Subject: Robot that carries parked cars – about 20 a year

Hello,

We are a small firm that builds unmanned car parks to order, two or three robots to a site. We need a low robot that drives under a parked car, lifts it and carries it to another bay or a charging point. The bays are plain asphalt, and nothing may be built into them.

The cars weigh up to 3,000 kg, with up to 60% on one axle. Wheelbases run from 2,350 to 3,050 mm and tyres from 640 to 720 mm across, up to 285 mm wide. Tyre centres are up to 1,600 mm apart, with at least 1,200 mm clear between the tyres. There is 140 mm of height under axles and floor, and 180 mm under the bumpers. All tyres should be 10 mm clear of the ground within 30 seconds of the robot stopping under the car.

It works outdoors in rain and salt. The yards fall by up to 2%, the fall changes by up to 1%, and there are hollows of 3 mm. Aisles are tight, so it must also travel sideways. We need 1 m/s empty and 0.7 m/s loaded, and a loaded stop within 0.5 m.

It should run 5 hours on a charge at ten cars an hour, each carried about 50 m. Our 60 V chargers touch two contacts on its right side, 44 mm apart and 70 mm above the ground.

If power fails, the car must stay held. Our people must then be able to set it down and tow the robot from beside the car. ISO 3691-4 applies, and ISO 13854 for finger gaps.

Empty, it may weigh 800 kg, which is what our hoist takes. It must park in 5.3 by 1.2 m. We can pay about 70,000 euros each.

Regards,
Site engineering

---

## What the car asks of the robot

The heavy axle carries 1,800 kg, so each tyre carries 900 kg. With a support on either side of the tyre, each takes 450 kg, or 4.4 kN. I use 680 kg for the robot, so the loaded total is 3,680 kg.

At 2% rolling resistance on a 2% fall, the robot needs 3,680 × 9.81 × 0.04 = 1.44 kN of push. The 140 mm under the axles governs every stack of parts, so I set the deck at 120 mm.

## Lifting and moving: the options

| Question | Option | Verdict |
|---|---|---|
| Lift | Platform under the body | The car's suspension droops before the tyres leave the ground, and a 120 mm machine has no room for that stroke |
| | Pallet or comb in each bay | Bays must stay plain |
| | **Arms that squeeze each tyre** | No lifting stage |
| Wheelbase | Two separate carriers | Two batteries, computers and radios; the price rules it out |
| | **Two frames on a telescope** | One supply, one computer |
| Arm drive | Hydraulic cylinders | Pump, valves, and hoses across the telescope |
| | **Worm gear, motor with brake** | Holds without power |
| Travel | Four mecanum wheels | 3,680 kg on four is 9 kN each; a 90 mm tyre takes 4.4 |
| | **Two differential units, eight casters** | Wheel speeds do the steering, with no steering motors |

## Squeezing a tyre off the ground

Each tyre gets two arms, pivoted 380 mm apart and cranked toward the tyre. Shut, their 50 mm rollers lie 200 mm apart and 43 mm up. A rigid 640 mm tyre then rises by 43 + √(345² − 100²) − 320 = 53 mm. Flattening of the tyre and sag of the arms take much of that, and I estimate 18 to 26 mm left. The frame sinks another 4.8 mm under the heavy axle, so 13 to 21 mm remain. With the rollers 230 mm apart the tyre would rise 5 mm less, and the 8 to 16 mm left could miss the 10 mm asked.

The tyre's centre is at most 800 mm from the robot's centre line and the pivot is at 375 mm, so the lever is 425 mm.

| Arm, 640 mm tyre | Torque needed | Available |
|---|---|---|
| Leaving the ground | 4.4 kN × 206/277 × 0.425 m = 1,390 N m | 1,600 N m peak |
| Holding shut | 4.4 kN × 100/330 × 0.425 m = 570 N m | 1,050 N m rated |

The rated figure is 1.27 N m × 50 × 35 × 0.47, from a 400 W motor, a 50:1 planetary gearbox and a 35:1 worm set. The worm's 6.3° lead can't be trusted to lock, so the motor's brake holds the car. Two opposed taper roller bearings take the tilting moment. Their lines of force meet the shaft about 58 mm apart, so this moment alone puts 4.4 × 425 / 58 = 32 kN on each.

The gear case is alike at both ends, so one piece serves all eight arms.

## Driving under 120 mm

The height stack over a drive unit is a yoke plate up to 87 mm, a slewing ring to 101 mm and the bridge's thinned nose to 108.5 mm, which needs room to rise as the frame sinks. The deck's underside is at 117 mm. That leaves room for 90 mm wheels.

The four wheels give 4 × 21 / 0.045 = 1.87 kN rated, against the 1.44 kN needed. Turning all the casters from a standstill takes an estimated 3.6 kN; the peak is 4 × 60 / 0.045 = 5.3 kN. Steering reaches ±95°, so the robot can travel sideways.

Fixed drive wheels would lose grip in a hollow. Each unit therefore hangs from a see-saw bridge. Two springs, each pressed 9 mm at 350 N/mm, act 85 mm behind the pivot; the wheels are 250 mm ahead of it. That gives 6,300 × 85/250 = 2.1 kN, plus the unit's weight. The wheels can follow 6 mm down. Under a car the casters sink, the springs' plungers land and the bridge bends as a leaf spring, so the driven wheels keep about a third of the load.

## Telescope

It covers 2,100 to 3,400 mm, so the end buffers are never a working position. Two size 25 rails guide it. A 25 × 10 ball screw gives 1.27 × 5 × 2π / 0.010 × 0.82 = 3.3 kN at 100 mm/s, rated as 3.2. It moves only without a car.

The tongue is two beams of 15 × 65 mm. At full spring travel the nose casters push up with 2.2 kN, 744 mm beyond the axle. That is 0.82 kN m a beam, or about 90 MPa. With the telescope shut, the deck edges stay 25 mm apart for fingers.

## Pieces and processes at 20 a year

The price leaves nothing for moulds or dies. Most pieces are therefore flat plate, with their holes placed by the laser or a jig.

| Pieces | Material | Process and what it asks |
|---|---|---|
| Frame plates, tongue beams | S355 | Laser-cut and welded; guide seats milled afterwards |
| Floors | S235, 4 mm | Laser-cut, threads straight into the plate |
| Housing walls | DC01, 2 mm | Laser-cut and bent, inside radius 2 mm, 28 mm at the shoulders |
| Covers, V rib | 5052, 3 mm | Laser-cut, the decks bent, powder coated |
| Gear case, jaw | 7075-T6 | Milled; light for the hoist limit; reamed as a pair |
| Arms, cradle, bridge | 42CrMo4 | Milled, with inside corners for the cutter |
| Wheel sleeves, half and pivot shafts, pins | 42CrMo4 | Turned; pivot shafts and pins also ground |
| Rollers, rims | C45 | Turned |
| Edge strip | 6063-T6 | Sawn from stock section |
| Window, lens | Acrylic | Laser-cut |

Gearmotors, worm sets, bearings, guides, ball screw, press-on tyres, sprung casters, scanners and cased electrics are bought.

## Supply, cables and stopping

The 60 V, 45 Ah battery lies in the neck. The four wheel motors draw 128 A at peak and the 24 V side about 5 A. That is 133 of its 135 A, so the drives' current limits must hold it there. A drag chain carries one power and one signal trunk across the telescope. Six loose leads drop through each slewing ring, so no slip ring is needed.

Stop buttons and four scanners act on two channels. These open the contactors and the only supply that releases the brakes in service. A separate 24 V socket frees the wheel brakes alone, for towing. A long key through a hole in the skirt or neck wall turns each arm motor by hand: 35 × 50 / 4 = 437 turns for a full swing.

## Assembly and service

1. Weld both frames; mill the guide seats and ream the cheeks.
2. Build eight arm units on the bench, slide them onto dowels and bolt them from inside.
3. Fit the axle casters, then lower in the drive units on slack springs and push in their pins by hand. The head and nose casters follow.
4. Fit the electrics to each frame and the ball screw to the near one, join the frames, then add harness, battery and covers.

With the covers and cable trays off, an arm unit unbolts and lifts out whole.

## Check against the brief

- **3,000 kg, 60% on one axle:** arm torque not shown yet. 1,390 of 1,600 N m leaves 210 for the tyre's scrub along the rollers, which pass 90 mm from the pivot: 210 / (5,500 × 0.09) allows a friction of only 0.42. That scrub and the structure's strength must be worked out before release. The structure is then to be proof-loaded.
- **Wheelbase:** met, 2,100 to 3,400 mm.
- **Tyres:** met if the robot stands within 5 mm of the car's centre line, which isn't shown yet. The rollers reach from 590 to 948 mm off centre; the widest tyre ends at 943 mm.
- **Room between tyres:** met, 980 mm, both with arms folded and while casters swivel.
- **Height:** met under the axles, 120 to 123 mm. The head rises to 160 mm and needs the bumper's 180: its slope passes 140 mm about 800 mm behind the near axle. A 140 mm floor that reaches further back would touch. The buyer must say how far it does; the head may have to be lower.
- **10 mm clear:** estimated 13 to 21 mm under the heavy axle on level ground; to be tested. With the axle casters in a 3 mm hollow that falls to 13 − 3 = 10 mm at worst, which leaves no margin. Flattening and sag need a proper sum, and the lift must be tested there too.
- **30 s:** met by calculation, 13 s for the full telescope and 9 s for the arms.
- **Speed:** met, 1.18 m/s empty. Loaded, rated push exceeds the need at 0.7 m/s.
- **Stop in 0.5 m:** the brakes give 4 × 3.2 × 12 / 0.045 = 3.4 kN, of which a 2% fall leaves 2.7. That makes 0.34 m and leaves 0.23 s for all delays. These and the grip in the wet have to be settled first; to be tested.
- **Sideways travel:** met, ±95° of steering against 90°.
- **Yard:** missed. In a 1% dip the ground rises 1,405 × 0.01 = 14 mm between the near axle and the head casters, which travel only 7 mm. On their stops they take load off the axle and bend the frame. On a crest, loaded clearance is 14 − 4.8 = 9.2 mm, of which 7.6 mm goes at the longest wheelbase; add a 3 mm hollow under the axle casters and the floor touches. Before release, the head and nose casters need longer travel on softer springs, and the floors and lower edges must lie higher, most of all at the head, where the ground rises furthest. How much has to be worked out for fall, load and hollows together; it takes height from the electrics and the telescope, and may mean smaller nose wheels. The model has none of these changes yet: its head and nose casters still travel only 7 mm, and its floors and lower edges have not been raised.
- **Grip:** with both drive units in 3 mm hollows, grip is only about 1.05 times the need when the casters swivel. The driven wheels' share of the load must be matched to wet asphalt. To be tested.
- **5 hours:** the battery gives 2,700 / 5 = 540 W. The 24 V side takes up to 11.5 × 24 = 276 W with brakes released, and ten loaded runs an hour 722 N × 500 m / 3,600 s = 100 W. Losses, lifting and empty runs have still to be added; to be tested.
- **Chargers:** met, contacts 44 mm apart at 70 mm.
- **Power failure:** holding, lowering and towing are provided for. Lowering is slow, at up to 437 turns an arm.
- **Rain and salt:** the cased electrics are sealed and the frames coated, but the interface and lamp boards are open. They need varnish and sealed sockets, which aren't in the model yet. The guide rails and ball screw are bare steel and need a corrosion-resistant coating. Cut edges are a likely place for rust; to be tested.
- **ISO 3691-4:** to be assessed. **ISO 13854:** met at the deck edges, 25 mm, but missed below them, where the trough's rails stop 5 mm from the far cheeks. The telescope must stop 20 mm sooner, or the gap be guarded. To be assessed round the arms.
- **800 kg:** met by calculation, as adding up the units gives about 680 kg; to be weighed.
- **Parking space:** met, 4.76 × 1.03 m.
- **70,000 euros:** not costed, which must be done before release. One supply, no steering motors and no tooling serve it.

Two more weak spots remain. The radio works through three slots in a metal cover, so its range must be tried. With a car aboard, a 1% dip also puts the nose casters on their stops (4.8 + 7.4 = 12 mm against 7, with the heavy axle at that end), and the tongue's stress then exceeds the 90 MPa above; it has to be recalculated with the new casters.

design.py (build123d, millimetres) builds the pieces and their assembly, and ends with product, the parts list, where each made piece names the folder of its shop programs. Its other words: bodies: what moves as one, the first standing still; joins: how the copies of a body hold; joints: a tree, each at 0 in the pose drawn; stops: copies that meet at the end of a range; couples: gears, screws, belts and cables; rolls: how it runs on the floor; springs: their two ends; cables: drawn only; order: each copy with the way it comes from, and how far; show: about six seconds of the product at work; along: threaded on before the wire is fixed; carries: the load of its use; yearly: how many are made in a year; spec: the ratings, loads, sizes and flows of such a product; drives: what moves each axis; tools: tool points with their payload; tolerances: datums, sizes and fits that matter, by piece. Part 1 of 5:

FILE: design.py
"""Low-profile parking robot: two frames on a telescope, eight tyre-lifting arms, two sprung differential drive units."""
from math import acos, asin, atan, atan2, cos, degrees, hypot, pi, radians, sin, sqrt, tan

from build123d import *


# ---------------------------------------------------------------- main sizes
CLEAR, DECK = 15, 120  # lower edge of the frames, and top of all that passes under the car's axles
COVER_T, FLOOR_T, WALL_T, FLOOR_TOP = 3, 4, 2, 18
RAIL_TOP, FLOOR_BOTTOM = DECK - COVER_T, FLOOR_TOP - FLOOR_T
REAR_AXLE, WHEELBASE = 1590, 2900
SHORTEST, LONGEST = 2100, 3400  # wheelbases that the telescope covers
DRAWN_OUT = WHEELBASE - SHORTEST
PITCH = {3: 0.5, 4: 0.7, 5: 0.8, 6: 1, 8: 1.25, 10: 1.5, 12: 1}  # ISO metric; M12 is the sensors' fine thread
CLEARANCE = {3: 3.4, 4: 4.5, 5: 5.5, 6: 6.6, 8: 9, 10: 11}
CAP_HEAD = {3: 5.5, 4: 7, 5: 8.5, 6: 10, 8: 13, 10: 16}  # ISO 4762
HEX_KEY = {3: 2.5, 4: 3, 5: 4, 6: 5, 8: 6, 10: 8}
SUNK_HEAD = 2.24  # ISO 10642, times the thread
DRILL_POINT = 140
LEAD_IN = 0.5
TIGHT = 0.03  # interference of the bearing seats
DOWEL_D, DOWEL_SEAT, DOWEL_DEPTH = 10, 9.97, 14  # a pin is pressed into its seat, and slides in the other piece
SHIM_T, LEAF_T = 0.5, 1  # bearing shims, and cut shims
CABLE_HOLE, WING_SLOT, DRAIN_D = 20, (60, 60, 12), 8
KEY_W, KEY_DEPTH, KEY_HUB = 5, 3, 2.3  # DIN 6885 A

# ---------------------------------------------------------------- head
HEAD_TOP, HEAD_X, HEAD_Y = 160, 500, 290
CUT_X, CUT_Y = -325, 70  # the cut corner that carries the scanner
SHOULDER, SHOULDER_R = (380, 365), 30  # both its corners are blended
DECK_X, NECK_END = 305, 1285
SEAM_Y = 240  # where the end panel is welded to the neck walls
WING_FLOOR_END = 815  # beyond it the neck is open below, outside the rails
STRIP_W, STRIP_H, STRIP_R, STRIP_SLANT = 18, 22, 2, 30
STRIP_Z, STRIP_PITCH = HEAD_TOP - STRIP_H / 2, 290
STRIP_SCREWS = [(k * STRIP_PITCH, -STRIP_W, STRIP_Z) for k in (-1, 0, 1)]
STRIP_END_SCREW = (HEAD_X - 30, 0, STRIP_Z)  # from inside
BUTTON_HOLE = 22.3  # IEC 60947-5-1 panel hole
BUTTON_X, BUTTON_Z = (375, 438), (120, 63)
BRACKET_W, BRACKET_OUT, BRACKET_TOP, BRACKET_ALONG = 120, 110, 85, 75
SCANNER_BASE, SCANNER_BASE_H, SCANNER_WINDOW_H, SCANNER_CAP_H = 84, 40, 43, 14
SCANNER_Z, SCANNER_OUT, SCANNER_HOLES, SCANNER_PORT = 45, 56, 60, 18
RIB_TIP, RIB_TIP_X, RIB_FLANK, RIB_W, RIB_R, RIB_T = 305, 76, 5, 36, 65, 3
RIB_SCREW_Y = range(400, 1331, 310)
LENS_TIP, LENS_X, LENS_WIDEST, LENS_END, LENS_R = 285, 116, 480, 620, 80
RADIO_SLOT, SEAM_SEAL = (70, 8), (3, 2.1)  # slots under the window; foam at the head cover's end, free and squeezed
LIGHT_X, LIGHT_Y = 99, 410  # slots under the lens
CHARGE_Y, CHARGE_Z, CHARGE_HOLES = 70, 70, 100  # on the right wall
TOW_SOCKET, TOW_LUG, TOW_HOLE = (HEAD_X, 66, 120), (68, 30, 20), 14  # 24 V in to free the wheels' brakes, and an M10 thread behind each side wall
ISOLATOR_Y, ISOLATOR_Z, ISOLATOR_D, ISOLATOR_HOLES, ISOLATOR_L = 420, 85, 50, 68, 45  # behind the right shoulder

# ---------------------------------------------------------------- frames, from an axle's middle; the telescope lies toward +y
FRAME_X, CHEEK_T, RAIL_T = 225, 15, 8
BAY, CHEEK_Y, BULKHEAD_TOP = FRAME_X - CHEEK_T, 295, 106
RAIL_IN, RAIL_MID = FRAME_X - RAIL_T, FRAME_X - RAIL_T / 2
COVER_END = REAR_AXLE - FRAME_X
TILT = degrees(atan((HEAD_TOP - DECK) / COVER_END))
HEAD_SCREW_Y = range(50, 1251, 240)
TAB, TAB_T, TAB_Y = 30, 4, (180, 1010)
TROUGH_END, NOSE_END, WING_END, FINGER_END, SKIRT_Z = 1800, 850, 1515, 560, 25
NEAR_DECK_END, FINGER_GAP = 1720, 25  # the decks stay a finger apart with the telescope shut, ISO 13854
TROUGH_SCREW_Y, NOSE_SCREW_Y, CHEEK_SCREW_Y = range(380, 1701, 264), (-390, -810), (-150, 150)
MOTOR_SLOT_Y, MOTOR_SLOT_Z, MOTOR_SLOT = 337, 38, (50, 24)  # cable ways
LANE_X, WING_SLOT_Y, WING_SLOT_Z, NOSE_SLOT_Y = 143, (52, 410), 78, -600
EYE_Y, EYE_Z, EYE_HOLE, EYE_SADDLE = 620, 95, 20, (460, 83)  # on both frames the tyre sensors go so far ahead of the axle
CASTER_X, CASTER_TOP, CASTER_PLATE, CASTER_HOLES, CASTER_SWEEP = 400, 105, 100, 76, 92
CASTER_D, CASTER_W, CASTER_GAP, CASTER_TRAIL = 75, 40, 11, 40
CASTER_PIVOT, CASTER_SWING, CASTER_ROOF = 16, 7, 83  # its sprung arm: 7 degrees are 7 mm at the wheels
CASTER_SPRING, CASTER_SPRING_AT = (56, 26, 28), (20, 64)  # width, height, length; its seat on the arm
HEAD_CASTER_Y, NOSE_CASTER, MOUNT_W, GUSSET_Y, HOIST_X = 185, (115, -744), 120, 56, 280
PARTITION_Y, PARTITION_TOP, SPLASH_Y, SPLASH_TOP = -645, 98, CASTER_SWEEP + 3, 146  # they wall the wheels off from the electrics
DRAINS = [(s * 150, y) for s in (-1, 1) for y in (-290, -470)]  # before and behind the cross plate
FAR_SCANNER, FAR_SCANNER_HOLE, FAR_STOP = (-350, -925), -285, (0, 70)
FLANK_SCANNER, LOBE = (355, 1050), 48  # one on each side, between the folded arms
TRAY_X, TRAY_W, TRAY_H, TRAY_T, TRAY_SCREW = 148, 72, 10.5, 1.5, 29

# ---------------------------------------------------------------- arm unit, from its pivot; +x is outboard
PIVOT_X, PIVOT_Y, ARM_L = 375, 190, 600
ARM_BOTTOM, ARM_TOP, ARM_BACK, ARM_FRONT, SPINE = 18, 63, 32, 102, 62  # cranked toward the tyre: shut, a pair's rollers are 200 apart
HUB_R, HUB_BOTTOM, HUB_END, FLARE_END, ARM_CORNER = 56, 37, 75, 150, 8.5
ROLLER_D, ROLLER_L, ROLLER_Y, ROLLER_Z, ROLLER_BORE = 50, 165, 90, 43, 26
ROLLER_SHAFT_D, NEEDLE_D, NEEDLE_W, WASHER_D, WASHER_T = 25, 32, 20, 38, 2  # HK 2520
POCKET_L, WEB = 170, 24
ROLLER_X = [ARM_L - WEB - POCKET_L / 2 - k * (POCKET_L + WEB) for k in (1, 0)]
WEB_X = [ARM_L - WEB / 2 - k * (POCKET_L + WEB) for k in (2, 1, 0)]
LEDGE_Z = ROLLER_Z - ROLLER_SHAFT_D / 2
ROLLER_SCREWS = [(x, ROLLER_Y, ARM_BOTTOM) for x in WEB_X]
TOOLING_D, TOOLING_HOLES = 6.6, [(x, 50) for x in (110, *WEB_X[1:])]  # they hold the blank on the mill
SWING, STOP_R, STOP_D, STOP_SEAT, STOP_L = 90, 68, 20, 19.96, 40
EAR_AT, EAR_R, EAR_ANGLE = 64, 12, 21  # an ear meets the stop pin 2 degrees past each end
MODULE, WHEEL_TEETH, CENTRES, WORM_Z, BACKLASH = 5, 35, 110, 86, 0.3
ADDENDUM, TIP_CLEAR = 0.8 * MODULE, 0.16 * MODULE  # stub teeth
WHEEL_PD = MODULE * WHEEL_TEETH
WORM_PD, WORM_LEAD = 2 * CENTRES - WHEEL_PD, pi * MODULE
WORM_THREAD, WORM_NECK, WORM_SHOULDER, WORM_END_D, WORM_END = 36, 35, 83, 16, 151  # lengths from the mesh, and the diameters of neck and end
WORM_KEY, WORM_KEY_L, WORM_HUB = 131, 32, 40
WHEEL_FACE, WHEEL_D, WHEEL_HUB_D, WHEEL_RECESS_D, WHEEL_WEB, WHEEL_PCD = 32, 185, 100, 144, (71, 82), 82
PIVOT_BEARING, WORM_BEARING = (50, 80, 20, 15.5), (30, 55, 17, 13)  # 32010 X and 32006 X: bore, outside, width, cup
PIVOT_SEAT_D, WORM_SEAT_D = PIVOT_BEARING[1] - TIGHT, WORM_BEARING[1] - TIGHT
LOWER_SEAT, UPPER_SEAT, SEAT_RELIEF_D, SEAT_RELIEF, CAGE_ROOM_D = 21, 114, 73, 4, 82  # abutments of a 32010 X
SHAFT_D, COLLAR_D, COLLAR_RECESS_D, COLLAR_T = 56, 64, 68, 2
CONE_TOP = LOWER_SEAT + PIVOT_BEARING[2]
COLLAR_TOP, CUP_BOSS_D, CUP_BOSS_Z = CONE_TOP + COLLAR_T, 104, UPPER_SEAT - PIVOT_BEARING[3]
CASE_R, CASE_BACK, CASE_BOTTOM, LEG_X, POCKET_R, POCKET_TOP = 105, FRAME_X - PIVOT_X, 69, -62, 93, 103
CASE_THREAD, SENSOR_BORE = {4: 12, 5: 14, 8: 17, 10: 19}, (13, 38)  # depths in the gear case
JAW_TOP, JAW_R, JAW_NECK, JAW_COUNTERBORE = 35, 52, -40, (18, 11)
SEAL_D, SEAL_W, SEAL_T, WORM_STEP_X, WORM_STEP = 112, 6, 5, -87, 3.5
FLANGE, FLANGE_R, FLANGE_PCD, FLANGE_PILOT, PILOT_DEPTH = 60, 4, 70, 50, 4  # size 60 gearbox flange
CAP_T, CAP_RECESS, MOTOR_FLANGE_T, SPIGOT_BORE = 8, 3, 10, 48
SPIGOT_L, SPIGOT_D = CASE_R - WORM_SHOULDER - WORM_BEARING[2] - SHIM_T, WORM_SEAT_D - 0.04
GEARBOX_L, ARM_MOTOR_L, SOCKET_AT, SOCKET_DROP = 93, 145, 100, (49, 37)  # the motor's power and encoder sockets hang so far under its axis
MOTOR_FACE_Y = PIVOT_Y + CASE_R + MOTOR_FLANGE_T
CRANK_AT, CRANK_HEX, CRANK_HOLE = GEARBOX_L + 100, 8, 14  # the motor's hand drive, which a long key reaches through the skirt, clear of the tyre
CRANK_Y = MOTOR_FACE_Y + CRANK_AT
SENSOR_Y, SENSOR_Z, SENSOR_L, SENSOR_FACE = 21, 48, 100, -74
FELT = (94, 2 * JAW_R, 3)  # squeezed to 2 between jaw and arm
CASE_BOLTS = [(CASE_BACK, y, z) for y, z in ((-60, 109), (0, 109), (60, 109), (-60, 46), (60, 46))]
CASE_DOWELS, CASE_DOWEL_OUT = [(CASE_BACK, y, 46) for y in (-88, 88)], 7  # driven into the cheek from outside, they stand so far out
JAW_BOLTS, JAW_DOWELS, JAW_DOWEL_OUT = [(-78, -76), (-78, 76), (-128, 0)], [(-112, -80), (-112, 80)], 12
SEAL_SCREW_R, SEAL_SCREW_ANGLES = 99, (-112, -54, 54, 112)
WHEEL_BOLT_ANGLES, WHEEL_PIN_ANGLES = (60, 120, 240, 300), (0, 180)
WHEEL_PIN_D, WHEEL_PIN_BORE, WHEEL_PIN_L = 10, 5, 40  # coiled spring pins ISO 8748, in holes drilled to H12

# ---------------------------------------------------------------- drive unit, from the steering axis
TYRE_D, RIM_D, TYRE_W, TYRE_X, TYRE_FIT = 90, 72, 56, 136, 0.09  # a press-on tyre
AXLE_Z = TYRE_D / 2
WHEEL_BEARING, BEARING_X = (25, 47, 12), (146, 172)  # 6005
RIM_RECESS_D, RIM_RECESS, RIM_PCD, RIM_COLLAR = 65, 6, 60, (76, 3)
SLEEVE_BORE, SLEEVE_FLANGE_T, SLEEVE_NECK, SLEEVE_END, CLIP_D, CLIP_T = 19, 6, 31, 188, 23.9, 1.2  # DIN 471
HALF_SHAFT_D, HALF_FLANGE_D, HALF_FLANGE_T, HALF_SHAFT_END, DRIVE_KEY, DRIVE_KEY_L = 14, 74, 5, 90, -13, 22
DRIVE_PILOT, DRIVE_PCD, DRIVE_BOX, DRIVE_MOTOR_END = 40, 52, 96, 190  # size 60 right-angle gearbox
CRADLE_X, CRADLE_CHEEK, CRADLE_SPINE, CRADLE_Y, CRADLE_WEB = 116, 12, 15, 56, 20
CRADLE_H, CRADLE_WEB_TOP, CRADLE_DIP = 56, 57, 105
PIN_D, BUSH_D, BUSH_L, BUSH_FLANGE_D, BUSH_FLANGE_T = 14, 18, 22, 24, 2
LUG_W, LUG_T, LUG_Y = 26, 15, CRADLE_Y + BUSH_FLANGE_T + 0.5
YOKE_Z, YOKE_T, YOKE_R, YOKE_BORE = 79, 8, 56, 50
RING_BORE, RING_RACE, RING_H, RING_MODULE, RING_TEETH, RING_PCDS = 55, 96, 13, 2, 72, (76, 120)
PINION_TEETH, PINION_W, ENCODER_ANGLE, ENCODER_D, ENCODER_PILOT, ENCODER_PCD = 18, 5.5, -60, 36, 15, 27
PINION_BORE, PINION_HUB_D, PINION_HUB, SHAFT_FLAT, RING_BACKLASH = 6, 16, 7, 2.5, 0.15
ENCODER_R = RING_MODULE * (RING_TEETH + PINION_TEETH) / 2
ROCK, ROCK_STOP, STEER, STOP_PIN_D, STOP_PIN_SEAT = 3, (35, -46), 95, 8, 7.97
STEER_STOP_R, STEER_PIN_L, STEER_POST = 103, 14, (12, 16, 13)
MOTOR_PLUG, MOTOR_PORTS = (18, 10), (-1, -19, 15)  # a wheel motor's two-pole socket; heights over the axle of its supply, link and stop sockets

# ---------------------------------------------------------------- suspension: the bridge is a see-saw, with the drive unit on one end and two springs under the other
# Empty, the die springs press the wheels down with 2.4 kN and follow a hollow. A car sinks the casters, the plungers land, and the bridge bends as a leaf spring
# of 0.95 kN/mm, tyres included, beside the casters' 2.6 kN/mm. So the driven wheels keep a third of the load: 6.4 kN under the heavy axle, 5.2 under the light one.
BRIDGE_X, BRIDGE_Y, BRIDGE_T, BRIDGE_Z = 110, (-355, 66), 15, YOKE_Z + YOKE_T + 1 + RING_H
BRIDGE_TOP, BRIDGE_NOSE, BRIDGE_TAIL, BRIDGE_NOTCH = BRIDGE_Z + BRIDGE_T, BRIDGE_Z + 7.5, BRIDGE_Z + 12, BRIDGE_Z - 1
BRIDGE_TAPERS = ((-185, -60), (-270, -320))  # from its full thickness down to nose and tail, which rise under the deck
GROOVE_W, GROOVE_Z, LEAD_HOLE = 34, BRIDGE_Z + 3, 44  # for the wheel motors' leads
SWING_Y, SWING_Z, DROOP = -250, 66, 1.45  # 1.45 degrees are 6 mm at the wheels
SWING_PIN_D, SWING_PLAY, SWING_HOLE, KEY_HOLE = 20, 0.04, 20.2, 11  # the ears' holes are as much wider as a welding jig strays
SWING_BUSH, SWING_LUG, SWING_EAR_T, SWING_EAR_TOP = (23, 30, 1.5, 10), (40, 44, 55), 12, 90  # bush: seat, flange, flange's thickness, length
SPRING_X, SPRING_Y, SPRING_D, SPRING_BORE, SPRING_FREE, SPRING_L = 88, -335, 40, 20.5, 51, 42  # ISO 10243
CLEVIS = SWING_LUG[0] / 2 + SWING_BUSH[2] + 0.5  # half the room between two ears
SWING_X, SWING_HEAD, SWING_GROOVE = SPRING_X + CLEVIS + SWING_EAR_T, (26, 5), (5.2, 1)  # the outer ear's face, on which the pin's head lies
LUG_SCREWS = [(s * SPRING_X, SWING_Y + y) for s in (1, -1) for y in (-12, 12)]
SHELF_W, SHELF_T, CROSS_T = 52, 15, 8
SHELF_TOP, CROSS_Y = FLOOR_TOP + SHELF_T, SPRING_Y - SHELF_W / 2
PLUNGER_HEAD, PLUNGER_TIP, PLUNGER_HOLE, PLUNGER_GAP = (15, 2), (8, 12), 13, 0.2  # head: thickness, dimple
LANDING = round(degrees(PLUNGER_GAP / (SWING_Y - SPRING_Y + SWING_PIN_D / 2)), 2)

# ---------------------------------------------------------------- telescope, from the rear axle at the shortest wheelbase
GUIDE_Z, GUIDE_H, GUIDE_RAIL, GUIDE_L, GUIDE_PITCH = 75, 40, (23, 22), 1560, 60  # size 25 profile rail
BLOCK, BLOCK_HOLES, BLOCK_Y = (48, 84, 34.5), 35, (1582, 1753)
GUIDE_PAD, GUIDE_PAD_T, RAIL_SEAT = (58, 48), 3, (3, 25, 1804)  # seats milled after welding; the rail's: depth, width, end
BEAM_X, BEAM_T, BEAM_Z, TONGUE_START = RAIL_IN - GUIDE_PAD_T - LEAF_T - GUIDE_H, 15, (40, 105), 235
BEAM_MID, BEAM_TIP = BEAM_X + RAIL_SEAT[0] - BEAM_T / 2, (340, 92)  # its tip is lower, and passes under the harness
BEAM_IN = BEAM_MID - BEAM_T / 2
BEAM_TOOLING = [(y, 55) for y in range(295, 1676, 345)]  # holes that hold it on the mill
DUCT_W, DUCT_H, DUCT_Y = 40, 18, (540, 1730)  # carries both trunks along the tongue
TONGUE_END = SHORTEST - FRAME_X
ROOT_TIE_Y, ROOT_WINDOW, ROOT_WINDOW_AT, DRIVER_HOLE = 275, (46, 32, 8), (124, 42), 16  # the tie between the far cheeks' ends, from the far axle
GUIDE_HOLE_Y = range(TONGUE_START + GUIDE_PITCH // 2, TONGUE_START + GUIDE_L, GUIDE_PITCH)
SCREW_X, SCREW_Z, SCREW_D, SCREW_LEAD, JOURNAL_D = -70, 63, 25, 10, 20
NUT_D, NUT_L, NUT_FLANGE, NUT_PCD = 40, 60, (62, 48, 12), 51  # DIN 69051 nut
NUT_PLATE_Y, NUT_PLATE_T, NUT_PLATE_Z = 417, 15, (33, 62)
SKIM, NUT_SEAT_D = 1, 66  # the seats of nut and supports are milled so deep after welding
MOTOR_PLATE_Y, MOTOR_PLATE_T, MOTOR_PLATE_HOLES, BOBBIN = 325, 15, 84, (20, 15)
SUPPORT_W, SUPPORT_H, SUPPORT_TOP, SUPPORT_HOLES, SUPPORT_COUNTERBORE = 88, 50, (52, 60), 70, (14, 8.5)  # BK 20 and BF 20, centre height 34
FIXED_SUPPORT, FIXED_LID, FIXED_ROWS, FIXED_JOURNAL, LOOSE_SUPPORT = (352, 387), 8, 19, 53, (1772, 1798)
FIXED_FEET = [(x, sum(FIXED_SUPPORT) / 2 + s * FIXED_ROWS / 2) for s in (-1, 1) for x in (SCREW_X - SUPPORT_HOLES / 2, SCREW_X + SUPPORT_HOLES / 2)]
LOOSE_FEET = [(SCREW_X + s * SUPPORT_HOLES / 2, sum(LOOSE_SUPPORT) / 2) for s in (-1, 1)]
TIE_T, MOTOR_TIE, END_TIE = 12, (320, 364, 402), (1709, 1749, TROUGH_END)  # the middle figure is where their arms to the rails begin or end
TIE_TOP, TIE_TAB = FLOOR_TOP + TIE_T, 54
SUPPORT_Z = TIE_TOP - SKIM
BUFFER_X, BUFFER_D, BUFFER_L, POST_W, POST_T = -136, 25, 15, 36, 12
POST_Y = (NUT_PLATE_Y - BUFFER_L - POST_T / 2, NUT_PLATE_Y + NUT_PLATE_T + BUFFER_L + LONGEST - SHORTEST + POST_T / 2)
LIMIT_X, LIMIT_Y, LIMIT_HOLES = -102, (425, 1725), 20
CHAIN_X, CHAIN_Y, CHAIN_Z, CHAIN_HOLES, CHAIN_ARM = (45, 140), 1150, (32, 46), 44, 35  # fixed and moving end
SADDLE, SADDLE_HOLES = (34, 12, 9.5), 54  # they keep the cables clear of the moving tongue
SADDLES, CROSSING, WING_SADDLES = [(-12, y) for y in (560, 820, 1080, 1340, 1600)], (186, 329), [(640, 51), (900, 51)]
TONGUE_COVER_Y, TONGUE_SCREW_Y = (NUT_PLATE_Y, 1780), range(520, 1721, 300)

# ---------------------------------------------------------------- electrics
# Cased units: length, width, height, sockets
CASES = {"Computer": (150, 110, 50, 5), "Safety controller": (170, 90, 50, 12), "Converter": (110, 80, 40, 2), "Contactor": (72, 50, 50, 4), "Precharge unit": (60, 44, 40, 3),
         "Brake relay": (60, 44, 40, 4), "Fuse box": (60, 44, 40, 3), "Radio": (80, 40, 30, 1), "Servo drive": (130, 90, 40, 9), "Brake chopper": (96, 60, 40, 1),
         "Terminal block": (150, 30, 30, 8), "Junction box": (96, 30, 30, 6), "Branch fuses": (96, 30, 30, 6)}
POWER_UNITS, POWER_SOCKET = ("Contactor", "Fuse box", "Terminal block"), (26, 14)  # two-pole sockets for flat twin leads to 16 mm2
EAR, EAR_T, PORT_H = 12, 2, 10
HEAD_UNITS = [("Computer", -115, 90), ("Safety controller", 95, 90), ("Converter", -130, 230), ("Contactor", 20, 230), ("Contactor", 140, 230),
              ("Fuse box", 150, 320), ("Precharge unit", 40, 310), ("Brake relay", -130, 320), ("Branch fuses", -130, 167), ("Radio", -20, 920)]
AXLE_UNITS = [("Servo drive", 100, -530), ("Servo drive", -100, -530), ("Terminal block", -100, -610), ("Junction box", -150, -425)]
NECK_UNITS = [("Servo drive", 120, -640), ("Brake chopper", 150, -425)]
BATTERY, BATTERY_Y, STRAP_Y, STRAP_W, STRAP_T, STRAP_FOOT = (340, 440, 95), 660, (-140, 140), 30, 2, 32
STRAP_SCREW_X = BATTERY[0] / 2 + 22
PAD_T, BATTERY_LIFT = 3, 2  # the straps squeeze the foam pads by a third
BOARD, BOARD_Y, BOARD_LIFT, BOARD_T, BOARD_R = (170, 100), -425, 10, 1.6, 2
BOARD_HOLES = [(x, y) for x in (-80, 0, 80) for y in (-45, 45)]
BOARD_PORTS = [(x, y) for y in (38, -38) for x in range(-60, 61, 24)]
LAMP_BOARD, LAMP_Y, LAMP_LIFT, LAMP_PORT = (220, 60), 390, 100, (-30, 0)
LAMP_HOLES = [(x, y) for x in (-60, 60) for y in (-24, 24)]

X, Y, Z = Vector(1, 0, 0), Vector(0, 1, 0), Vector(0, 0, 1)
UP = (Align.CENTER, Align.CENTER, Align.MIN)
DOWN = (Align.CENTER, Align.CENTER, Align.MAX)


# ================================================================ features
def polar(r, angle, z=0):
    return (r * cos(radians(angle)), r * sin(radians(angle)), z)


def circle_of(pcd, angles, z=0):
    return [polar(pcd / 2, a, z) for a in angles]


def square_of(w, h, z=0):
    return [(sx * w / 2, sy * h / 2, z) for sx in (-1, 1) for sy in (-1, 1)]


def at_height(points, z):
    return [(p[0], p[1], z) for p in points]


def facing(point, way):
    """A place whose z points along way."""
    return Plane(point, z_dir=way).location


def spot(place, point):
    return (place * Pos(point)).position


def heading(place, way):
    return spot(place, way) - place.position


DIAGONALS, SIX = (45, 135, 225, 315), range(0, 360, 60)


def outline(corners):
    """A polygon; a third number rounds that corner."""
    with BuildSketch() as sketch:
        Polygon(*[c[:2] for c in corners], align=None)
        for c in corners:
            if len(c) > 2:
                fillet(sketch.vertices().sort_by_distance((c[0], c[1], 0))[0], c[2])
    return sketch.sketch


def mirrored(corners):
    """The right half of an outline, completed by its left half."""
    return corners + [(-c[0], *c[1:]) for c in reversed(corners)]


def inset(path, t):
    """The path moved t to its left."""
    ways = [(Vector(b[:2]) - Vector(a[:2])).normalized() for a, b in zip(path, path[1:])]
    sides = [Z.cross(w) for w in [ways[0], *ways, ways[-1]]]
    return [tuple(Vector(p[:2]) + (a + b) * t / (1 + a.dot(b)))[:2] for p, a, b in zip(path, sides, sides[1:])]


def bent(path, t):
    """Section of a sheet of thickness t that lies left of the path, bent on an inside radius of t; a third number is a wider bend's outside radius."""
    right, left = list(path), inset(path, t)
    for k in range(1, len(path) - 1):
        before, here, after = [Vector(p[:2]) for p in path[k - 1:k + 2]]
        outside = path[k][2] if len(path[k]) > 2 else 2 * t
        radii = (outside, outside - t)[::1 if (here - before).cross(after - here).Z > 0 else -1]
        right[k], left[k] = (*right[k][:2], radii[0]), (*left[k], radii[1])
    return outline(right + left[::-1])


def corner(profile, k):
    """A corner of a half section; a third number chamfers it."""
    here, neighbours = Vector(profile[k][:2]), (profile[k - 1], profile[(k + 1) % len(profile)])
    return [tuple(here + (Vector(n[:2]) - here).normalized() * profile[k][2])[:2] for n in neighbours] if len(profile[k]) > 2 else [profile[k]]


def turned(profile):
    """Half section (radius, height) about z."""
    with BuildSketch(Plane.XZ) as sketch:
        Polygon(*[p for k in range(len(profile)) for p in corner(profile, k)], align=None)
    return sketch.sketch


def gear(module, teeth, pitch_d, backlash):
    """Involute teeth of 20 degrees, one of them on +x."""
    r, tip, root = pitch_d / 2, pitch_d / 2 + module, pitch_d / 2 - 1.25 * module
    base = r * cos(radians(20))
    roll = lambda radius: tan(acos(base / radius)) - acos(base / radius)
    half = lambda radius: degrees(pi / 2 / teeth - backlash / pitch_d + roll(r) - roll(max(radius, base)))
    radii = [root + (tip - root) * k / 6 for k in range(7)]
    with BuildSketch() as sketch:
        with BuildLine():
            for k in range(teeth):
                a, b = 360 * k / teeth, 360 * (k + 1) / teeth
                Spline(*[polar(q, a - half(q)) for q in radii])
                Line(polar(tip, a - half(tip)), polar(tip, a + half(tip)))
                Spline(*[polar(q, a + half(q)) for q in reversed(radii)])
                Line(polar(root, a + half(root)), polar(root, b - half(root)))
        make_face()
    return sketch.sketch


def block(xs, ys, zs, mode=Mode.ADD):
    with Locations((sum(xs) / 2, sum(ys) / 2, sum(zs) / 2)):
        Box(abs(xs[1] - xs[0]), abs(ys[1] - ys[0]), abs(zs[1] - zs[0]), mode=mode)


def boss(points, way, d, length):
    with Locations(*[facing(p, way) for p in points]):
        Cylinder(d / 2, length, align=UP)


def drill(points, way, d, depth, sink=0, point=False):
    """Holes from the points along way; sink is the mouth of a 90 degree countersink, point leaves the drill's cone."""
    with Locations(*[facing(p, way) for p in points]):
        Cylinder(d / 2, depth, align=UP, mode=Mode.SUBTRACT)
        if sink:
            Cone(sink / 2, d / 2, (sink - d) / 2, align=UP, mode=Mode.SUBTRACT)
        if point:
            with Locations((0, 0, depth)):
                Cone(d / 2, 0, d / 2 / tan(radians(DRILL_POINT / 2)), align=UP, mode=Mode.SUBTRACT)


def countersink(points, way, m, depth):
    drill(points, way, CLEARANCE[m], depth, sink=SUNK_HEAD * m)


def tap_drill(m):
    return round(m - PITCH[m] + 0.01, 1)


def tap(points, way, m, depth, blind=True):
    """Tapped holes; a blind one is drilled two pitches deeper."""
    drill(points, way, m, depth)
    if blind:
        drill(points, way, tap_drill(m), depth + 2 * PITCH[m], point=True)


def ream(points, way, d, depth):
    """Blind dowel holes; the drill goes 1 deeper."""
    drill(points, way, d, depth)
    drill(points, way, d - 0.2, depth + 1, point=True)


def keyway(at, d, length):
    """Closed keyway on the +x side of a shaft along z."""
    with BuildSketch(Plane.YZ.offset(d / 2 - KEY_DEPTH)) as slot:
        with Locations((0, at)):
            SlotOverall(length, KEY_W, rotation=90)
    extrude(slot.sketch, amount=KEY_DEPTH, mode=Mode.SUBTRACT)


def cover_under(y):
    """Height of the head cover's underside."""
    return HEAD_TOP - COVER_T / cos(radians(TILT)) - y * tan(radians(TILT))


def neck_x(y):
    return SHOULDER[0] + (DECK_X - SHOULDER[0]) * (y - SHOULDER[1]) / (NECK_END - SHOULDER[1])


def rib_x(y):
    return RIB_TIP_X + (y - RIB_TIP) * tan(radians(RIB_FLANK))


# Datum places: the head cover's top, the cut corner, the main switch, and the two axles, which face each other
NECK_ANGLE = degrees(atan2(SHOULDER[0] - DECK_X, NECK_END - SHOULDER[1]))
SLOPE = Pos(0, 0, HEAD_TOP) * Rot(-TILT, 0, 0)
UNDER_COVER = Plane(SLOPE * Pos(0, 0, -COVER_T))
COVER_EDGE = COVER_END * cos(radians(TILT)) - REAR_AXLE
CORNER = Pos(-HEAD_X, CUT_Y) * Rot(0, 0, -degrees(atan2(CUT_Y, CUT_X + HEAD_X))) * Pos(BRACKET_ALONG, 0)
ISOLATOR = Pos(neck_x(ISOLATOR_Y), ISOLATOR_Y, ISOLATOR_Z) * Rot(0, 0, NECK_ANGLE) * Plane.YZ.location
NEAR, FAR = Pos(0, REAR_AXLE), Pos(0, REAR_AXLE + WHEELBASE) * Rot(0, 0, 180)
TONGUE = Pos(0, REAR_AXLE + DRAWN_OUT)
SIDES = (Location(), Rot(0, 0, 180))

PANEL_PATH = [(-HEAD_X, SEAM_Y), (-HEAD_X, CUT_Y), (CUT_X, 0), (HEAD_X, 0), (HEAD_X, SEAM_Y)]
NECK_PATH = [(HEAD_X, SEAM_Y), (HEAD_X, HEAD_Y, SHOULDER_R), (*SHOULDER, SHOULDER_R), (DECK_X, NECK_END)]
TAB_PLACES = [Pos(s * x, y) * Rot(0, 0, s * a) * Pos(-s * (WALL_T + TAB / 2), 0)
              for s in (1, -1) for x, y, a in ((HEAD_X, TAB_Y[0], 0), (neck_x(TAB_Y[1]), TAB_Y[1], NECK_ANGLE))]
HEAD_COVER_SCREWS = [(s * RAIL_MID, y, 0) for s in (1, -1) for y in HEAD_SCREW_Y] + [tuple(p.position) for p in TAB_PLACES]
RIB_SCREWS = [(s * (rib_x(y) - RIB_W / 2 - 5), y) for s in (1, -1) for y in RIB_SCREW_Y]
BUTTONS = [(x, 0, z) for z in BUTTON_Z for x in BUTTON_X]
CHARGE_SCREWS = [(HEAD_X, CHARGE_Y + s * CHARGE_HOLES / 2, CHARGE_Z) for s in (-1, 1)]
CHEEK_SCREWS = [(s * (BAY + CHEEK_T / 2), y) for s in (1, -1) for y in CHEEK_SCREW_Y]
NEAR_DECK_SCREWS = CHEEK_SCREWS + [(s * RAIL_MID, y) for s in (1, -1) for y in TROUGH_SCREW_Y]
FAR_DECK_SCREWS = CHEEK_SCREWS + [(s * RAIL_MID, y) for s in (1, -1) for y in NOSE_SCREW_Y]
BULKHEAD_MID = BAY + CHEEK_T / 2
FAR_CORNER = Pos(*FAR_SCANNER, FLOOR_TOP) * Rot(0, 0, -45)
FLANKS = [Pos(s * FLANK_SCANNER[0], FLANK_SCANNER[1], FLOOR_TOP) * Rot(0, 0, s * 90) for s in (1, -1)]
SPRINGS = [(s * SPRING_X, SPRING_Y) for s in (1, -1)]
TOW_POINTS = [(s * HEAD_X, HEAD_CASTER_Y, RAIL_TOP + TOW_LUG[2] / 2) for s in (1, -1)]
FLANGE_HOLES = circle_of(FLANGE_PCD, DIAGONALS)
SEAL_SCREWS = circle_of(2 * SEAL_SCREW_R, SEAL_SCREW_ANGLES)
RING_INNER, RING_OUTER = circle_of(RING_PCDS[0], SIX), circle_of(RING_PCDS[1], SIX)
ENCODER = Pos(polar(ENCODER_R, ENCODER_ANGLE))
ENCODER_HOLES = circle_of(ENCODER_PCD, (30, 150, 270))
ROCK_STOPS = [(s * ROCK_STOP[0], s * ROCK_STOP[1]) for s in (1, -1)]
STEER_STOPS = [polar(STEER_STOP_R, 90 + s * (STEER + degrees(asin((STEER_POST[0] + STOP_PIN_D) / 2 / STEER_STOP_R)))) for s in (1, -1)]
DRIVE_HOLES = circle_of(DRIVE_PCD, DIAGONALS)
NUT_HOLES = circle_of(NUT_PCD, (0, 180, *DIAGONALS))
BLOCK_SCREWS = [(y + a, GUIDE_Z + b) for y in BLOCK_Y for a, b, _ in square_of(BLOCK_HOLES, BLOCK_HOLES)]
TONGUE_SCREWS = [(s * BEAM_MID, y) for s in (1, -1) for y in TONGUE_SCREW_Y]
NEAR_UNITS = HEAD_UNITS + [(name, x, REAR_AXLE + y) for name, x, y in AXLE_UNITS + NECK_UNITS]
STRAP_SCREWS = [(s * STRAP_SCREW_X, BATTERY_Y + y) for s in (1, -1) for y in STRAP_Y]


def pair(x, y, spacing):
    return [(x - spacing / 2, y), (x + spacing / 2, y)]


def around(x, y, points):
    return [(x + p[0], y + p[1]) for p in points]


def unit_screws(name, x, y):
    return pair(x, y, CASES[name][0] + EAR)


def saddle_screws(places):
    return [tuple(spot(place, p)) for place in places for p in pair(0, 0, SADDLE_HOLES)]


def floor_saddles():
    return [Pos(*p, FLOOR_TOP) for p in SADDLES] + [Pos(s * CROSSING[0], CROSSING[1], FLOOR_TOP) * Rot(0, 0, 90) for s in (1, -1)]


def wing_saddles(x, side):
    return [Plane((x, y, z), Z, side * X).location for y, z in WING_SADDLES]


def eye_saddle(x, side):
    return Plane((x, *EYE_SADDLE), Z, -side * X).location


def beam_saddle(x):
    return Plane((x, SHORTEST - CROSSING[1], BEAM_Z[0]), Y, -Z).location


def scanner_screws(place):
    return [tuple(spot(place, p)) for p in square_of(SCANNER_HOLES, SCANNER_HOLES, -FLOOR_T)]


def ports(name):
    length, _, height, count = CASES[name]
    return [((k + 0.5) * length / count - length / 2, 0, height) for k in range(count)]


def on_cheek(points):
    """Points on the backs of both gear cases of one side, as they lie on the cheek."""
    return [(FRAME_X, s * PIVOT_Y + y, z) for s in (-1, 1) for _, y, z in points]


# ================================================================ frames
def make_cheek():
    """Side of an axle box; two gear cases are bolted and dowelled to it"""
    with BuildPart() as part:
        block((BAY, FRAME_X), (-CHEEK_Y, CHEEK_Y), (CLEAR, RAIL_TOP))
        drill(on_cheek(CASE_BOLTS), -X, CLEARANCE[8], CHEEK_T)
        drill(on_cheek(CASE_DOWELS), -X, DOWEL_SEAT, CHEEK_T)
        drill([(FRAME_X, s * (PIVOT_Y - SENSOR_Y), SENSOR_Z) for s in (-1, 1)], -X, SENSOR_BORE[0], CHEEK_T)
        tap(at_height(CHEEK_SCREWS[:2], RAIL_TOP), -Z, 4, 9)
    return part.part


def make_bulkhead():
    """Carries the arms' moment across the frame; the floor of its notch ends the bridge's droop"""
    with BuildPart() as part:
        block((-BAY, BAY), (BAY, FRAME_X), (CLEAR, BULKHEAD_TOP))
        block((-BRIDGE_X - 2, BRIDGE_X + 2), (BAY, FRAME_X), (BRIDGE_NOTCH, BULKHEAD_TOP), Mode.SUBTRACT)
        drill([(s * LANE_X, BAY, SENSOR_Z) for s in (-1, 1)], Y, CABLE_HOLE, CHEEK_T)
        tap([(s * (TRAY_X + TRAY_SCREW), BULKHEAD_MID, BULKHEAD_TOP) for s in (-1, 1)], -Z, 4, 9)
    return part.part


def make_root_tie():
    """Props the far cheeks' ends against the arms' spreading force, and takes the tongue's beams in its slots"""
    slot, dowel_z = (BEAM_IN, BEAM_IN + BEAM_T), CASE_DOWELS[0][2]
    with BuildPart() as part:
        with BuildSketch(Plane.XZ.offset(-ROOT_TIE_Y)):
            add(outline(mirrored([(BAY, CLEAR), (BAY, BEAM_Z[1]), (slot[1] + 0.3, BEAM_Z[1]), (slot[1] + 0.3, BEAM_Z[0]), (slot[0] - 0.3, BEAM_Z[0]), (slot[0] - 0.3, BEAM_Z[1])])))
            with Locations(*pair(0, ROOT_WINDOW_AT[1], 2 * ROOT_WINDOW_AT[0])):  # for cables
                RectangleRounded(*ROOT_WINDOW, mode=Mode.SUBTRACT)
            with Locations(*pair(0, dowel_z, 2 * BAY)):  # room for the reamer of a gear case's dowel
                Circle(DRIVER_HOLE / 2, mode=Mode.SUBTRACT)
        extrude(amount=-CHEEK_T)
    return part.part


def make_head_rail():
    """Its top edge falls with the head cover"""
    end = REAR_AXLE - CHEEK_Y
    with BuildPart() as part:
        with BuildSketch(Plane.YZ):
            Polygon((WALL_T, FLOOR_TOP), (end, FLOOR_TOP), (end, cover_under(end)), (WALL_T, cover_under(WALL_T)), align=None)
            with Locations((REAR_AXLE - MOTOR_SLOT_Y, MOTOR_SLOT_Z)):
                SlotOverall(*MOTOR_SLOT, mode=Mode.SUBTRACT)
            with Locations(*[(y, WING_SLOT_Z) for y in WING_SLOT_Y]):
                RectangleRounded(*WING_SLOT, mode=Mode.SUBTRACT)
        extrude(amount=RAIL_T / 2, both=True)
        tap([spot(SLOPE, (0, y, -COVER_T)) for y in HEAD_SCREW_Y], heading(SLOPE, -Z), 4, 9)
    return part.part


def make_trough_rail():
    """The notch at its tip passes the far frame's motor cable when the telescope is shut"""
    notch_y, notch_z = TROUGH_END - 55, 48
    with BuildPart() as part:
        with BuildSketch(Plane.YZ):
            add(outline([(CHEEK_Y, FLOOR_TOP), (notch_y, FLOOR_TOP), (notch_y, notch_z, 6), (TROUGH_END, notch_z), (TROUGH_END, RAIL_TOP - 8),
                         (NEAR_DECK_END - 6, RAIL_TOP), (CHEEK_Y, RAIL_TOP)]))
            with Locations((MOTOR_SLOT_Y, MOTOR_SLOT_Z)):
                SlotOverall(*MOTOR_SLOT, mode=Mode.SUBTRACT)
        extrude(amount=RAIL_T / 2, both=True)
        drill([(RAIL_T / 2, y, z) for y, z in BLOCK_SCREWS], -X, CLEARANCE[6], RAIL_T)
        tap([(0, y, RAIL_TOP) for y in TROUGH_SCREW_Y], -Z, 4, 9)
        tap(saddle_screws([*wing_saddles(RAIL_T / 2, 1), eye_saddle(RAIL_T / 2, 1)]), -X, 4, RAIL_T, blind=False)
        tap([(RAIL_T / 2, EYE_Y, EYE_Z)], -X, 12, RAIL_T, blind=False)
    return part.part


def make_nose_rail():
    """Side of the far frame's electrics bay"""
    with BuildPart() as part:
        with BuildSketch(Plane.YZ):
            Polygon((RAIL_T - NOSE_END, FLOOR_TOP), (-CHEEK_Y, FLOOR_TOP), (-CHEEK_Y, RAIL_TOP), (RAIL_T - NOSE_END, RAIL_TOP), align=None)
            with Locations((-MOTOR_SLOT_Y, MOTOR_SLOT_Z), (NOSE_SLOT_Y, MOTOR_SLOT_Z)):
                SlotOverall(*MOTOR_SLOT, mode=Mode.SUBTRACT)
        extrude(amount=RAIL_T / 2, both=True)
        tap([(RAIL_T / 2, -EYE_Y, EYE_Z)], -X, 12, RAIL_T, blind=False)
        tap([(0, y, RAIL_TOP) for y in NOSE_SCREW_Y], -Z, 4, 9)
    return part.part


def make_nose_plate():
    """End face of the far frame"""
    half = DECK_X - COVER_T - 1
    with BuildPart() as part:
        with BuildSketch(Plane.XZ.offset(NOSE_END - RAIL_T)):
            add(outline(mirrored([(half, FLOOR_TOP), (half, RAIL_TOP, 5)])))
        extrude(amount=RAIL_T)
        drill([(FAR_STOP[0], -NOSE_END, FAR_STOP[1])], Y, BUTTON_HOLE, RAIL_T)
        drill([(FAR_SCANNER_HOLE, -NOSE_END, FLOOR_TOP + SCANNER_PORT)], Y, CABLE_HOLE, RAIL_T)
    return part.part

def make_head_floor():
    """Floor of head and neck, and mounting plate of the electrics"""
    right = inset([*NECK_PATH[:3], (neck_x(WING_FLOOR_END), WING_FLOOR_END)], WALL_T)
    right = [(*right[1], SHOULDER_R - WALL_T), (*right[2], SHOULDER_R), right[3], (FRAME_X, right[3][1]), (FRAME_X, REAR_AXLE - CHEEK_Y), (BAY, REAR_AXLE - CHEEK_Y), (BAY, COVER_END)]
    front = [(*p, WALL_T) for p in inset(PANEL_PATH, WALL_T)[1:-1]]
    with BuildPart() as part:
        with BuildSketch(Plane.XY.offset(FLOOR_BOTTOM)):
            add(outline(front + mirrored(right)))
            with Locations(*pair(0, HEAD_CASTER_Y, 2 * CASTER_X)):
                Circle(CASTER_SWEEP, mode=Mode.SUBTRACT)
            with Locations(*around(0, REAR_AXLE, DRAINS), *pair(0, BATTERY_Y, 2 * STRAP_SCREW_X), (0, HEAD_CASTER_Y)):
                Circle(DRAIN_D / 2, mode=Mode.SUBTRACT)
        extrude(amount=FLOOR_T)
        tap(at_height([p for unit in NEAR_UNITS for p in unit_screws(*unit)] + STRAP_SCREWS, FLOOR_TOP), -Z, 4, FLOOR_T, blind=False)
        spacers = around(0, REAR_AXLE + BOARD_Y, BOARD_HOLES) + around(0, LAMP_Y, LAMP_HOLES)
        tap(at_height(spacers, FLOOR_TOP), -Z, 3, FLOOR_T, blind=False)
    return part.part


def make_trough_floor():
    """Bed of the drag chain; its two lobes carry the flank scanners"""
    x, y = FLANK_SCANNER
    lobe = [(FRAME_X, y - 2 * LOBE, 10), (x - LOBE, y - LOBE, 15), (x + LOBE, y - LOBE, 15), (x + LOBE, y + LOBE, 15), (x - LOBE, y + LOBE, 15), (FRAME_X, y + 2 * LOBE, 10)]
    with BuildPart() as part:
        with BuildSketch(Plane.XY.offset(FLOOR_BOTTOM)):
            add(outline(mirrored([(BAY, FRAME_X), (BAY, CHEEK_Y), (FRAME_X, CHEEK_Y), *lobe, (FRAME_X, TROUGH_END)])))
            with Locations(*[(0, y) for y in TROUGH_SCREW_Y[1:-1]], (0, CHEEK_Y)):
                Circle(DRAIN_D / 2, mode=Mode.SUBTRACT)
        extrude(amount=FLOOR_T)
        tap(at_height(pair(CHAIN_X[0], CHAIN_Y, CHAIN_HOLES) + saddle_screws(floor_saddles()), FLOOR_TOP), -Z, 4, FLOOR_T, blind=False)
        tap(at_height([p for y in LIMIT_Y for p in pair(LIMIT_X, y, LIMIT_HOLES)], FLOOR_TOP), -Z, 3, FLOOR_T, blind=False)
        countersink([p for place in FLANKS for p in scanner_screws(place)], Z, 5, FLOOR_T)
    return part.part


def make_nose_floor():
    """Its lobe carries a scanner out on the corner, from where it sees along nose and flank"""
    tip = [(*tuple(spot(FAR_CORNER, (s * LOBE, -LOBE)))[:2], 15) for s in (-1, 1)]
    left, right = FRAME_X + tip[0][0], -NOSE_END - tip[1][1]
    with BuildPart() as part:
        with BuildSketch(Plane.XY.offset(FLOOR_BOTTOM)):
            add(outline([(BAY, -FRAME_X), (-BAY, -FRAME_X), (-BAY, -CHEEK_Y), (-FRAME_X, -CHEEK_Y), (-FRAME_X, tip[0][1] - left, 10), *tip, (tip[1][0] + right, -NOSE_END),
                         (FRAME_X, -NOSE_END), (FRAME_X, -CHEEK_Y), (BAY, -CHEEK_Y)]))
            with Locations(*pair(0, NOSE_CASTER[1], 2 * NOSE_CASTER[0])):
                Circle(CASTER_SWEEP, mode=Mode.SUBTRACT)
            with Locations(*DRAINS):
                Circle(DRAIN_D / 2, mode=Mode.SUBTRACT)
        extrude(amount=FLOOR_T)
        tap(at_height([p for unit in AXLE_UNITS for p in unit_screws(*unit)], FLOOR_TOP), -Z, 4, FLOOR_T, blind=False)
        tap(at_height(around(0, BOARD_Y, BOARD_HOLES), FLOOR_TOP), -Z, 3, FLOOR_T, blind=False)
        countersink(scanner_screws(FAR_CORNER), Z, 5, FLOOR_T)
    return part.part


def make_partition():
    """Keeps the nose casters' spray out of the electrics bay; the harness passes over it"""
    with BuildPart() as part:
        block((-RAIL_IN, RAIL_IN), (-WALL_T / 2, WALL_T / 2), (FLOOR_TOP, PARTITION_TOP))
    return part.part


def make_splash_plate():
    """Two of them make a well round a head caster"""
    with BuildPart() as part:
        block((FRAME_X, HEAD_X - WALL_T - 1.5), (-WALL_T / 2, WALL_T / 2), (FLOOR_TOP, SPLASH_TOP))
    return part.part


def make_caster_mount():
    """Its M10 hole takes an eye bolt, to hoist the robot"""
    with BuildPart() as part:
        with BuildSketch(Plane.XY.offset(CASTER_TOP)):
            end = CASTER_X + MOUNT_W / 2
            add(outline([(FRAME_X, -MOUNT_W / 2), (end, -MOUNT_W / 2, 15), (end, MOUNT_W / 2, 15), (FRAME_X, MOUNT_W / 2)]))
        extrude(amount=RAIL_TOP - CASTER_TOP)
        countersink(at_height(around(CASTER_X, 0, square_of(CASTER_HOLES, CASTER_HOLES)), RAIL_TOP), -Z, 8, RAIL_TOP - CASTER_TOP)
        tap([(HOIST_X, 0, RAIL_TOP)], -Z, 10, RAIL_TOP - CASTER_TOP, blind=False)
    return part.part


def make_gusset():
    """Under a caster mount; its tail runs on beside the caster, over the wheels' sweep"""
    tail, end = CASTER_ROOF + 3, CASTER_X + 45
    with BuildPart() as part:
        with BuildSketch(Plane.XZ):
            add(outline([(FRAME_X, 26), (FRAME_X + 18, 26), (FRAME_X + 103, tail, 30), (end, tail, 8), (end, CASTER_TOP), (FRAME_X, CASTER_TOP)]))
        extrude(amount=RAIL_T / 2, both=True)
    return part.part


def make_tow_lug():
    """On a head caster's mount; a swivel eye is screwed into it through the side wall"""
    length, width, height = TOW_LUG
    with BuildPart() as part:
        Box(length, width, height, align=(Align.MAX, Align.CENTER, Align.CENTER))
        tap([(0, 0, 0)], -X, 10, 22)
    return part.part


def make_caster_shelf():
    with BuildPart() as part:
        block((-RAIL_IN, RAIL_IN), (-MOUNT_W / 2, MOUNT_W / 2), (CASTER_TOP, RAIL_TOP))
        holes = [p for s in (-1, 1) for p in around(s * NOSE_CASTER[0], 0, square_of(CASTER_HOLES, CASTER_HOLES))]
        countersink(at_height(holes, RAIL_TOP), -Z, 8, RAIL_TOP - CASTER_TOP)
    return part.part


# ================================================================ housing and covers
def make_end_panel():
    with BuildPart() as part:
        with BuildSketch(Plane.XY.offset(CLEAR)):
            add(bent(PANEL_PATH, WALL_T))
        extrude(amount=HEAD_TOP - CLEAR)
        split(bisect_by=UNDER_COVER, keep=Keep.BOTTOM)
        drill(BUTTONS, Y, BUTTON_HOLE, WALL_T)
        drill([(x, 0, z) for x, _, z in (*STRIP_SCREWS, STRIP_END_SCREW)], Y, CLEARANCE[4], WALL_T)
        drill([spot(CORNER, (0, 0, SCANNER_Z + SCANNER_PORT))], heading(CORNER, Y), CABLE_HOLE, WALL_T)  # scanner cable
        drill([(HEAD_X, CHARGE_Y, CHARGE_Z)], -X, CABLE_HOLE, WALL_T)  # charging plug
        drill(CHARGE_SCREWS, -X, CLEARANCE[4], WALL_T)
        drill([TOW_SOCKET], -X, BUTTON_HOLE, WALL_T)
        for point, way in zip(TOW_POINTS, (-X, X)):
            drill([point], way, TOW_HOLE, WALL_T)
    return part.part


def neck_wall():
    inward = heading(Rot(0, 0, NECK_ANGLE), -X)
    with BuildPart() as part:
        with BuildSketch(Plane.XY.offset(CLEAR)):
            add(bent(NECK_PATH, WALL_T))
        extrude(amount=HEAD_TOP - CLEAR)
        split(bisect_by=UNDER_COVER, keep=Keep.BOTTOM)
        drill([(neck_x(REAR_AXLE - CRANK_Y), REAR_AXLE - CRANK_Y, WORM_Z)], inward, CRANK_HOLE, WALL_T)
    return part.part


def make_right_wall():
    with BuildPart() as part:
        add(neck_wall())
        drill([ISOLATOR.position], heading(ISOLATOR, -Z), ISOLATOR_D + 1, WALL_T)
        drill([spot(ISOLATOR, p) for p in pair(0, 0, ISOLATOR_HOLES)], heading(ISOLATOR, -Z), CLEARANCE[4], WALL_T)
    return part.part


def make_left_wall():
    with BuildPart() as part:
        add(neck_wall())
        mirror(about=Plane.YZ, mode=Mode.REPLACE)
    return part.part


def make_cover_tab():
    """Welded from below inside the wall, for a screw of the head cover"""
    with BuildPart() as part:
        Box(TAB, TAB, TAB_T, align=DOWN)
        tap([(0, 0, 0)], -Z, 4, TAB_T, blind=False)
    return part.part


def make_scanner_bracket():
    half = BRACKET_W / 2
    with BuildPart() as part:
        with BuildSketch(Plane.XY.offset(CLEAR)):
            add(bent([(-half, 0), (-half, -BRACKET_OUT), (half, -BRACKET_OUT), (half, 0)], WALL_T))
        extrude(amount=BRACKET_TOP - CLEAR)
    return part.part


def make_scanner_shelf():
    half, front = BRACKET_W / 2 - WALL_T, WALL_T - BRACKET_OUT
    with BuildPart() as part:
        with BuildSketch(Plane.XY.offset(SCANNER_Z - FLOOR_T)):
            add(outline(mirrored([(half, front, 10), (half, 0, 10)])))  # the open corners drain it
            with Locations(*around(0, -SCANNER_OUT, square_of(SCANNER_HOLES, SCANNER_HOLES))):
                SlotOverall(10, CLEARANCE[5], mode=Mode.SUBTRACT)  # to aim the scanner
        extrude(amount=FLOOR_T)
    return part.part


def make_edge_strip():
    slant = STRIP_H * tan(radians(STRIP_SLANT))
    with BuildPart() as part:
        with BuildSketch(Plane.YZ.offset(CUT_X)):
            with Locations((-STRIP_W / 2, STRIP_Z)):
                RectangleRounded(STRIP_W, STRIP_H, STRIP_R)
        extrude(amount=HEAD_X - CUT_X)
        with BuildSketch(Plane.XZ):
            Polygon((CUT_X + slant, HEAD_TOP - STRIP_H), (HEAD_X - slant, HEAD_TOP - STRIP_H), (HEAD_X, HEAD_TOP), (CUT_X, HEAD_TOP), align=None)
        extrude(amount=STRIP_W, mode=Mode.INTERSECT)
        countersink(STRIP_SCREWS, Y, 4, STRIP_W)
        tap([STRIP_END_SCREW], -Y, 4, 10)
    return part.part


def vee(inside, radius, end=COVER_END):
    """The V's outline, that far inside the rib's outer edge."""
    tip = RIB_TIP + inside * 1.25
    return outline(mirrored([(rib_x(tip) - inside, tip, radius), (rib_x(end) - inside, end)]))


def make_head_cover():
    case_y = REAR_AXLE - CHEEK_Y - 2
    right = [(HEAD_X, HEAD_Y, SHOULDER_R), (*SHOULDER, SHOULDER_R - WALL_T), (neck_x(case_y), case_y, 3), (FRAME_X - 1, case_y, 2), (FRAME_X - 1, COVER_END)]
    with BuildPart() as part:
        with BuildSketch(Plane.XY.offset(-COVER_T)):
            add(outline([(x, y + 0.2, 2 * WALL_T) for x, y in PANEL_PATH[1:-1]] + mirrored(right)))
            with Locations(*around(*HEAD_UNITS[-1][1:], [(0, y) for y in (-20, 0, 20)])):  # over the radio; elsewhere the cover bears the window
                SlotOverall(*RADIO_SLOT, mode=Mode.SUBTRACT)
            with Locations(*pair(0, LIGHT_Y, 2 * LIGHT_X)):
                SlotOverall(80, 14, rotation=90, mode=Mode.SUBTRACT)
        extrude(amount=COVER_T)
        countersink(HEAD_COVER_SCREWS, -Z, 4, COVER_T)
        drill(at_height(RIB_SCREWS, 0), -Z, CLEARANCE[3], COVER_T)
    return part.part


def make_rib():
    """The pale V; it stiffens the cover and frames the window."""
    with BuildPart() as part:
        with BuildSketch():
            add(vee(0, RIB_R))
            add(vee(RIB_W, RIB_R - RIB_W, COVER_END + 1), mode=Mode.SUBTRACT)
        extrude(amount=RIB_T)
        tap(at_height(RIB_SCREWS, RIB_T), -Z, 3, RIB_T, blind=False)
    return part.part


def make_window():
    with BuildPart() as part:
        extrude(vee(RIB_W + 0.6, RIB_R - RIB_W), amount=RIB_T)
    return part.part


def make_lens():
    """Status lamp round the rib's tip."""
    with BuildPart() as part:
        with BuildSketch():
            add(outline(mirrored([(LENS_X, LENS_TIP, LENS_R), (LENS_X, LENS_WIDEST, 300), (rib_x(LENS_END) + 5, LENS_END)])))
            add(vee(-0.6, RIB_R), mode=Mode.SUBTRACT)
        extrude(amount=RIB_T)
    return part.part


def skirts(start, end):
    """Wings over the arm motors on both sides of a deck, folded down along their outer edges."""
    with BuildSketch(Plane.XZ.offset(-end)) as section:
        for s in (1, -1):
            add(bent([(s * x, z) for x, z in ((DECK_X, SKIRT_Z), (DECK_X, DECK), (FRAME_X + 4, DECK))][::s], COVER_T))
    extrude(section.sketch, amount=end - start)


def end_flaps(y):
    """Flaps that close the wings, folded down with their outer face at y."""
    width = DECK_X - FRAME_X - 20
    for x in (FRAME_X + 8, -FRAME_X - 8 - width):
        with BuildSketch(Plane.YZ.offset(x)) as section:
            add(bent([(y, SKIRT_Z), (y, DECK), (y - 12, DECK)], COVER_T))
        extrude(section.sketch, amount=width)
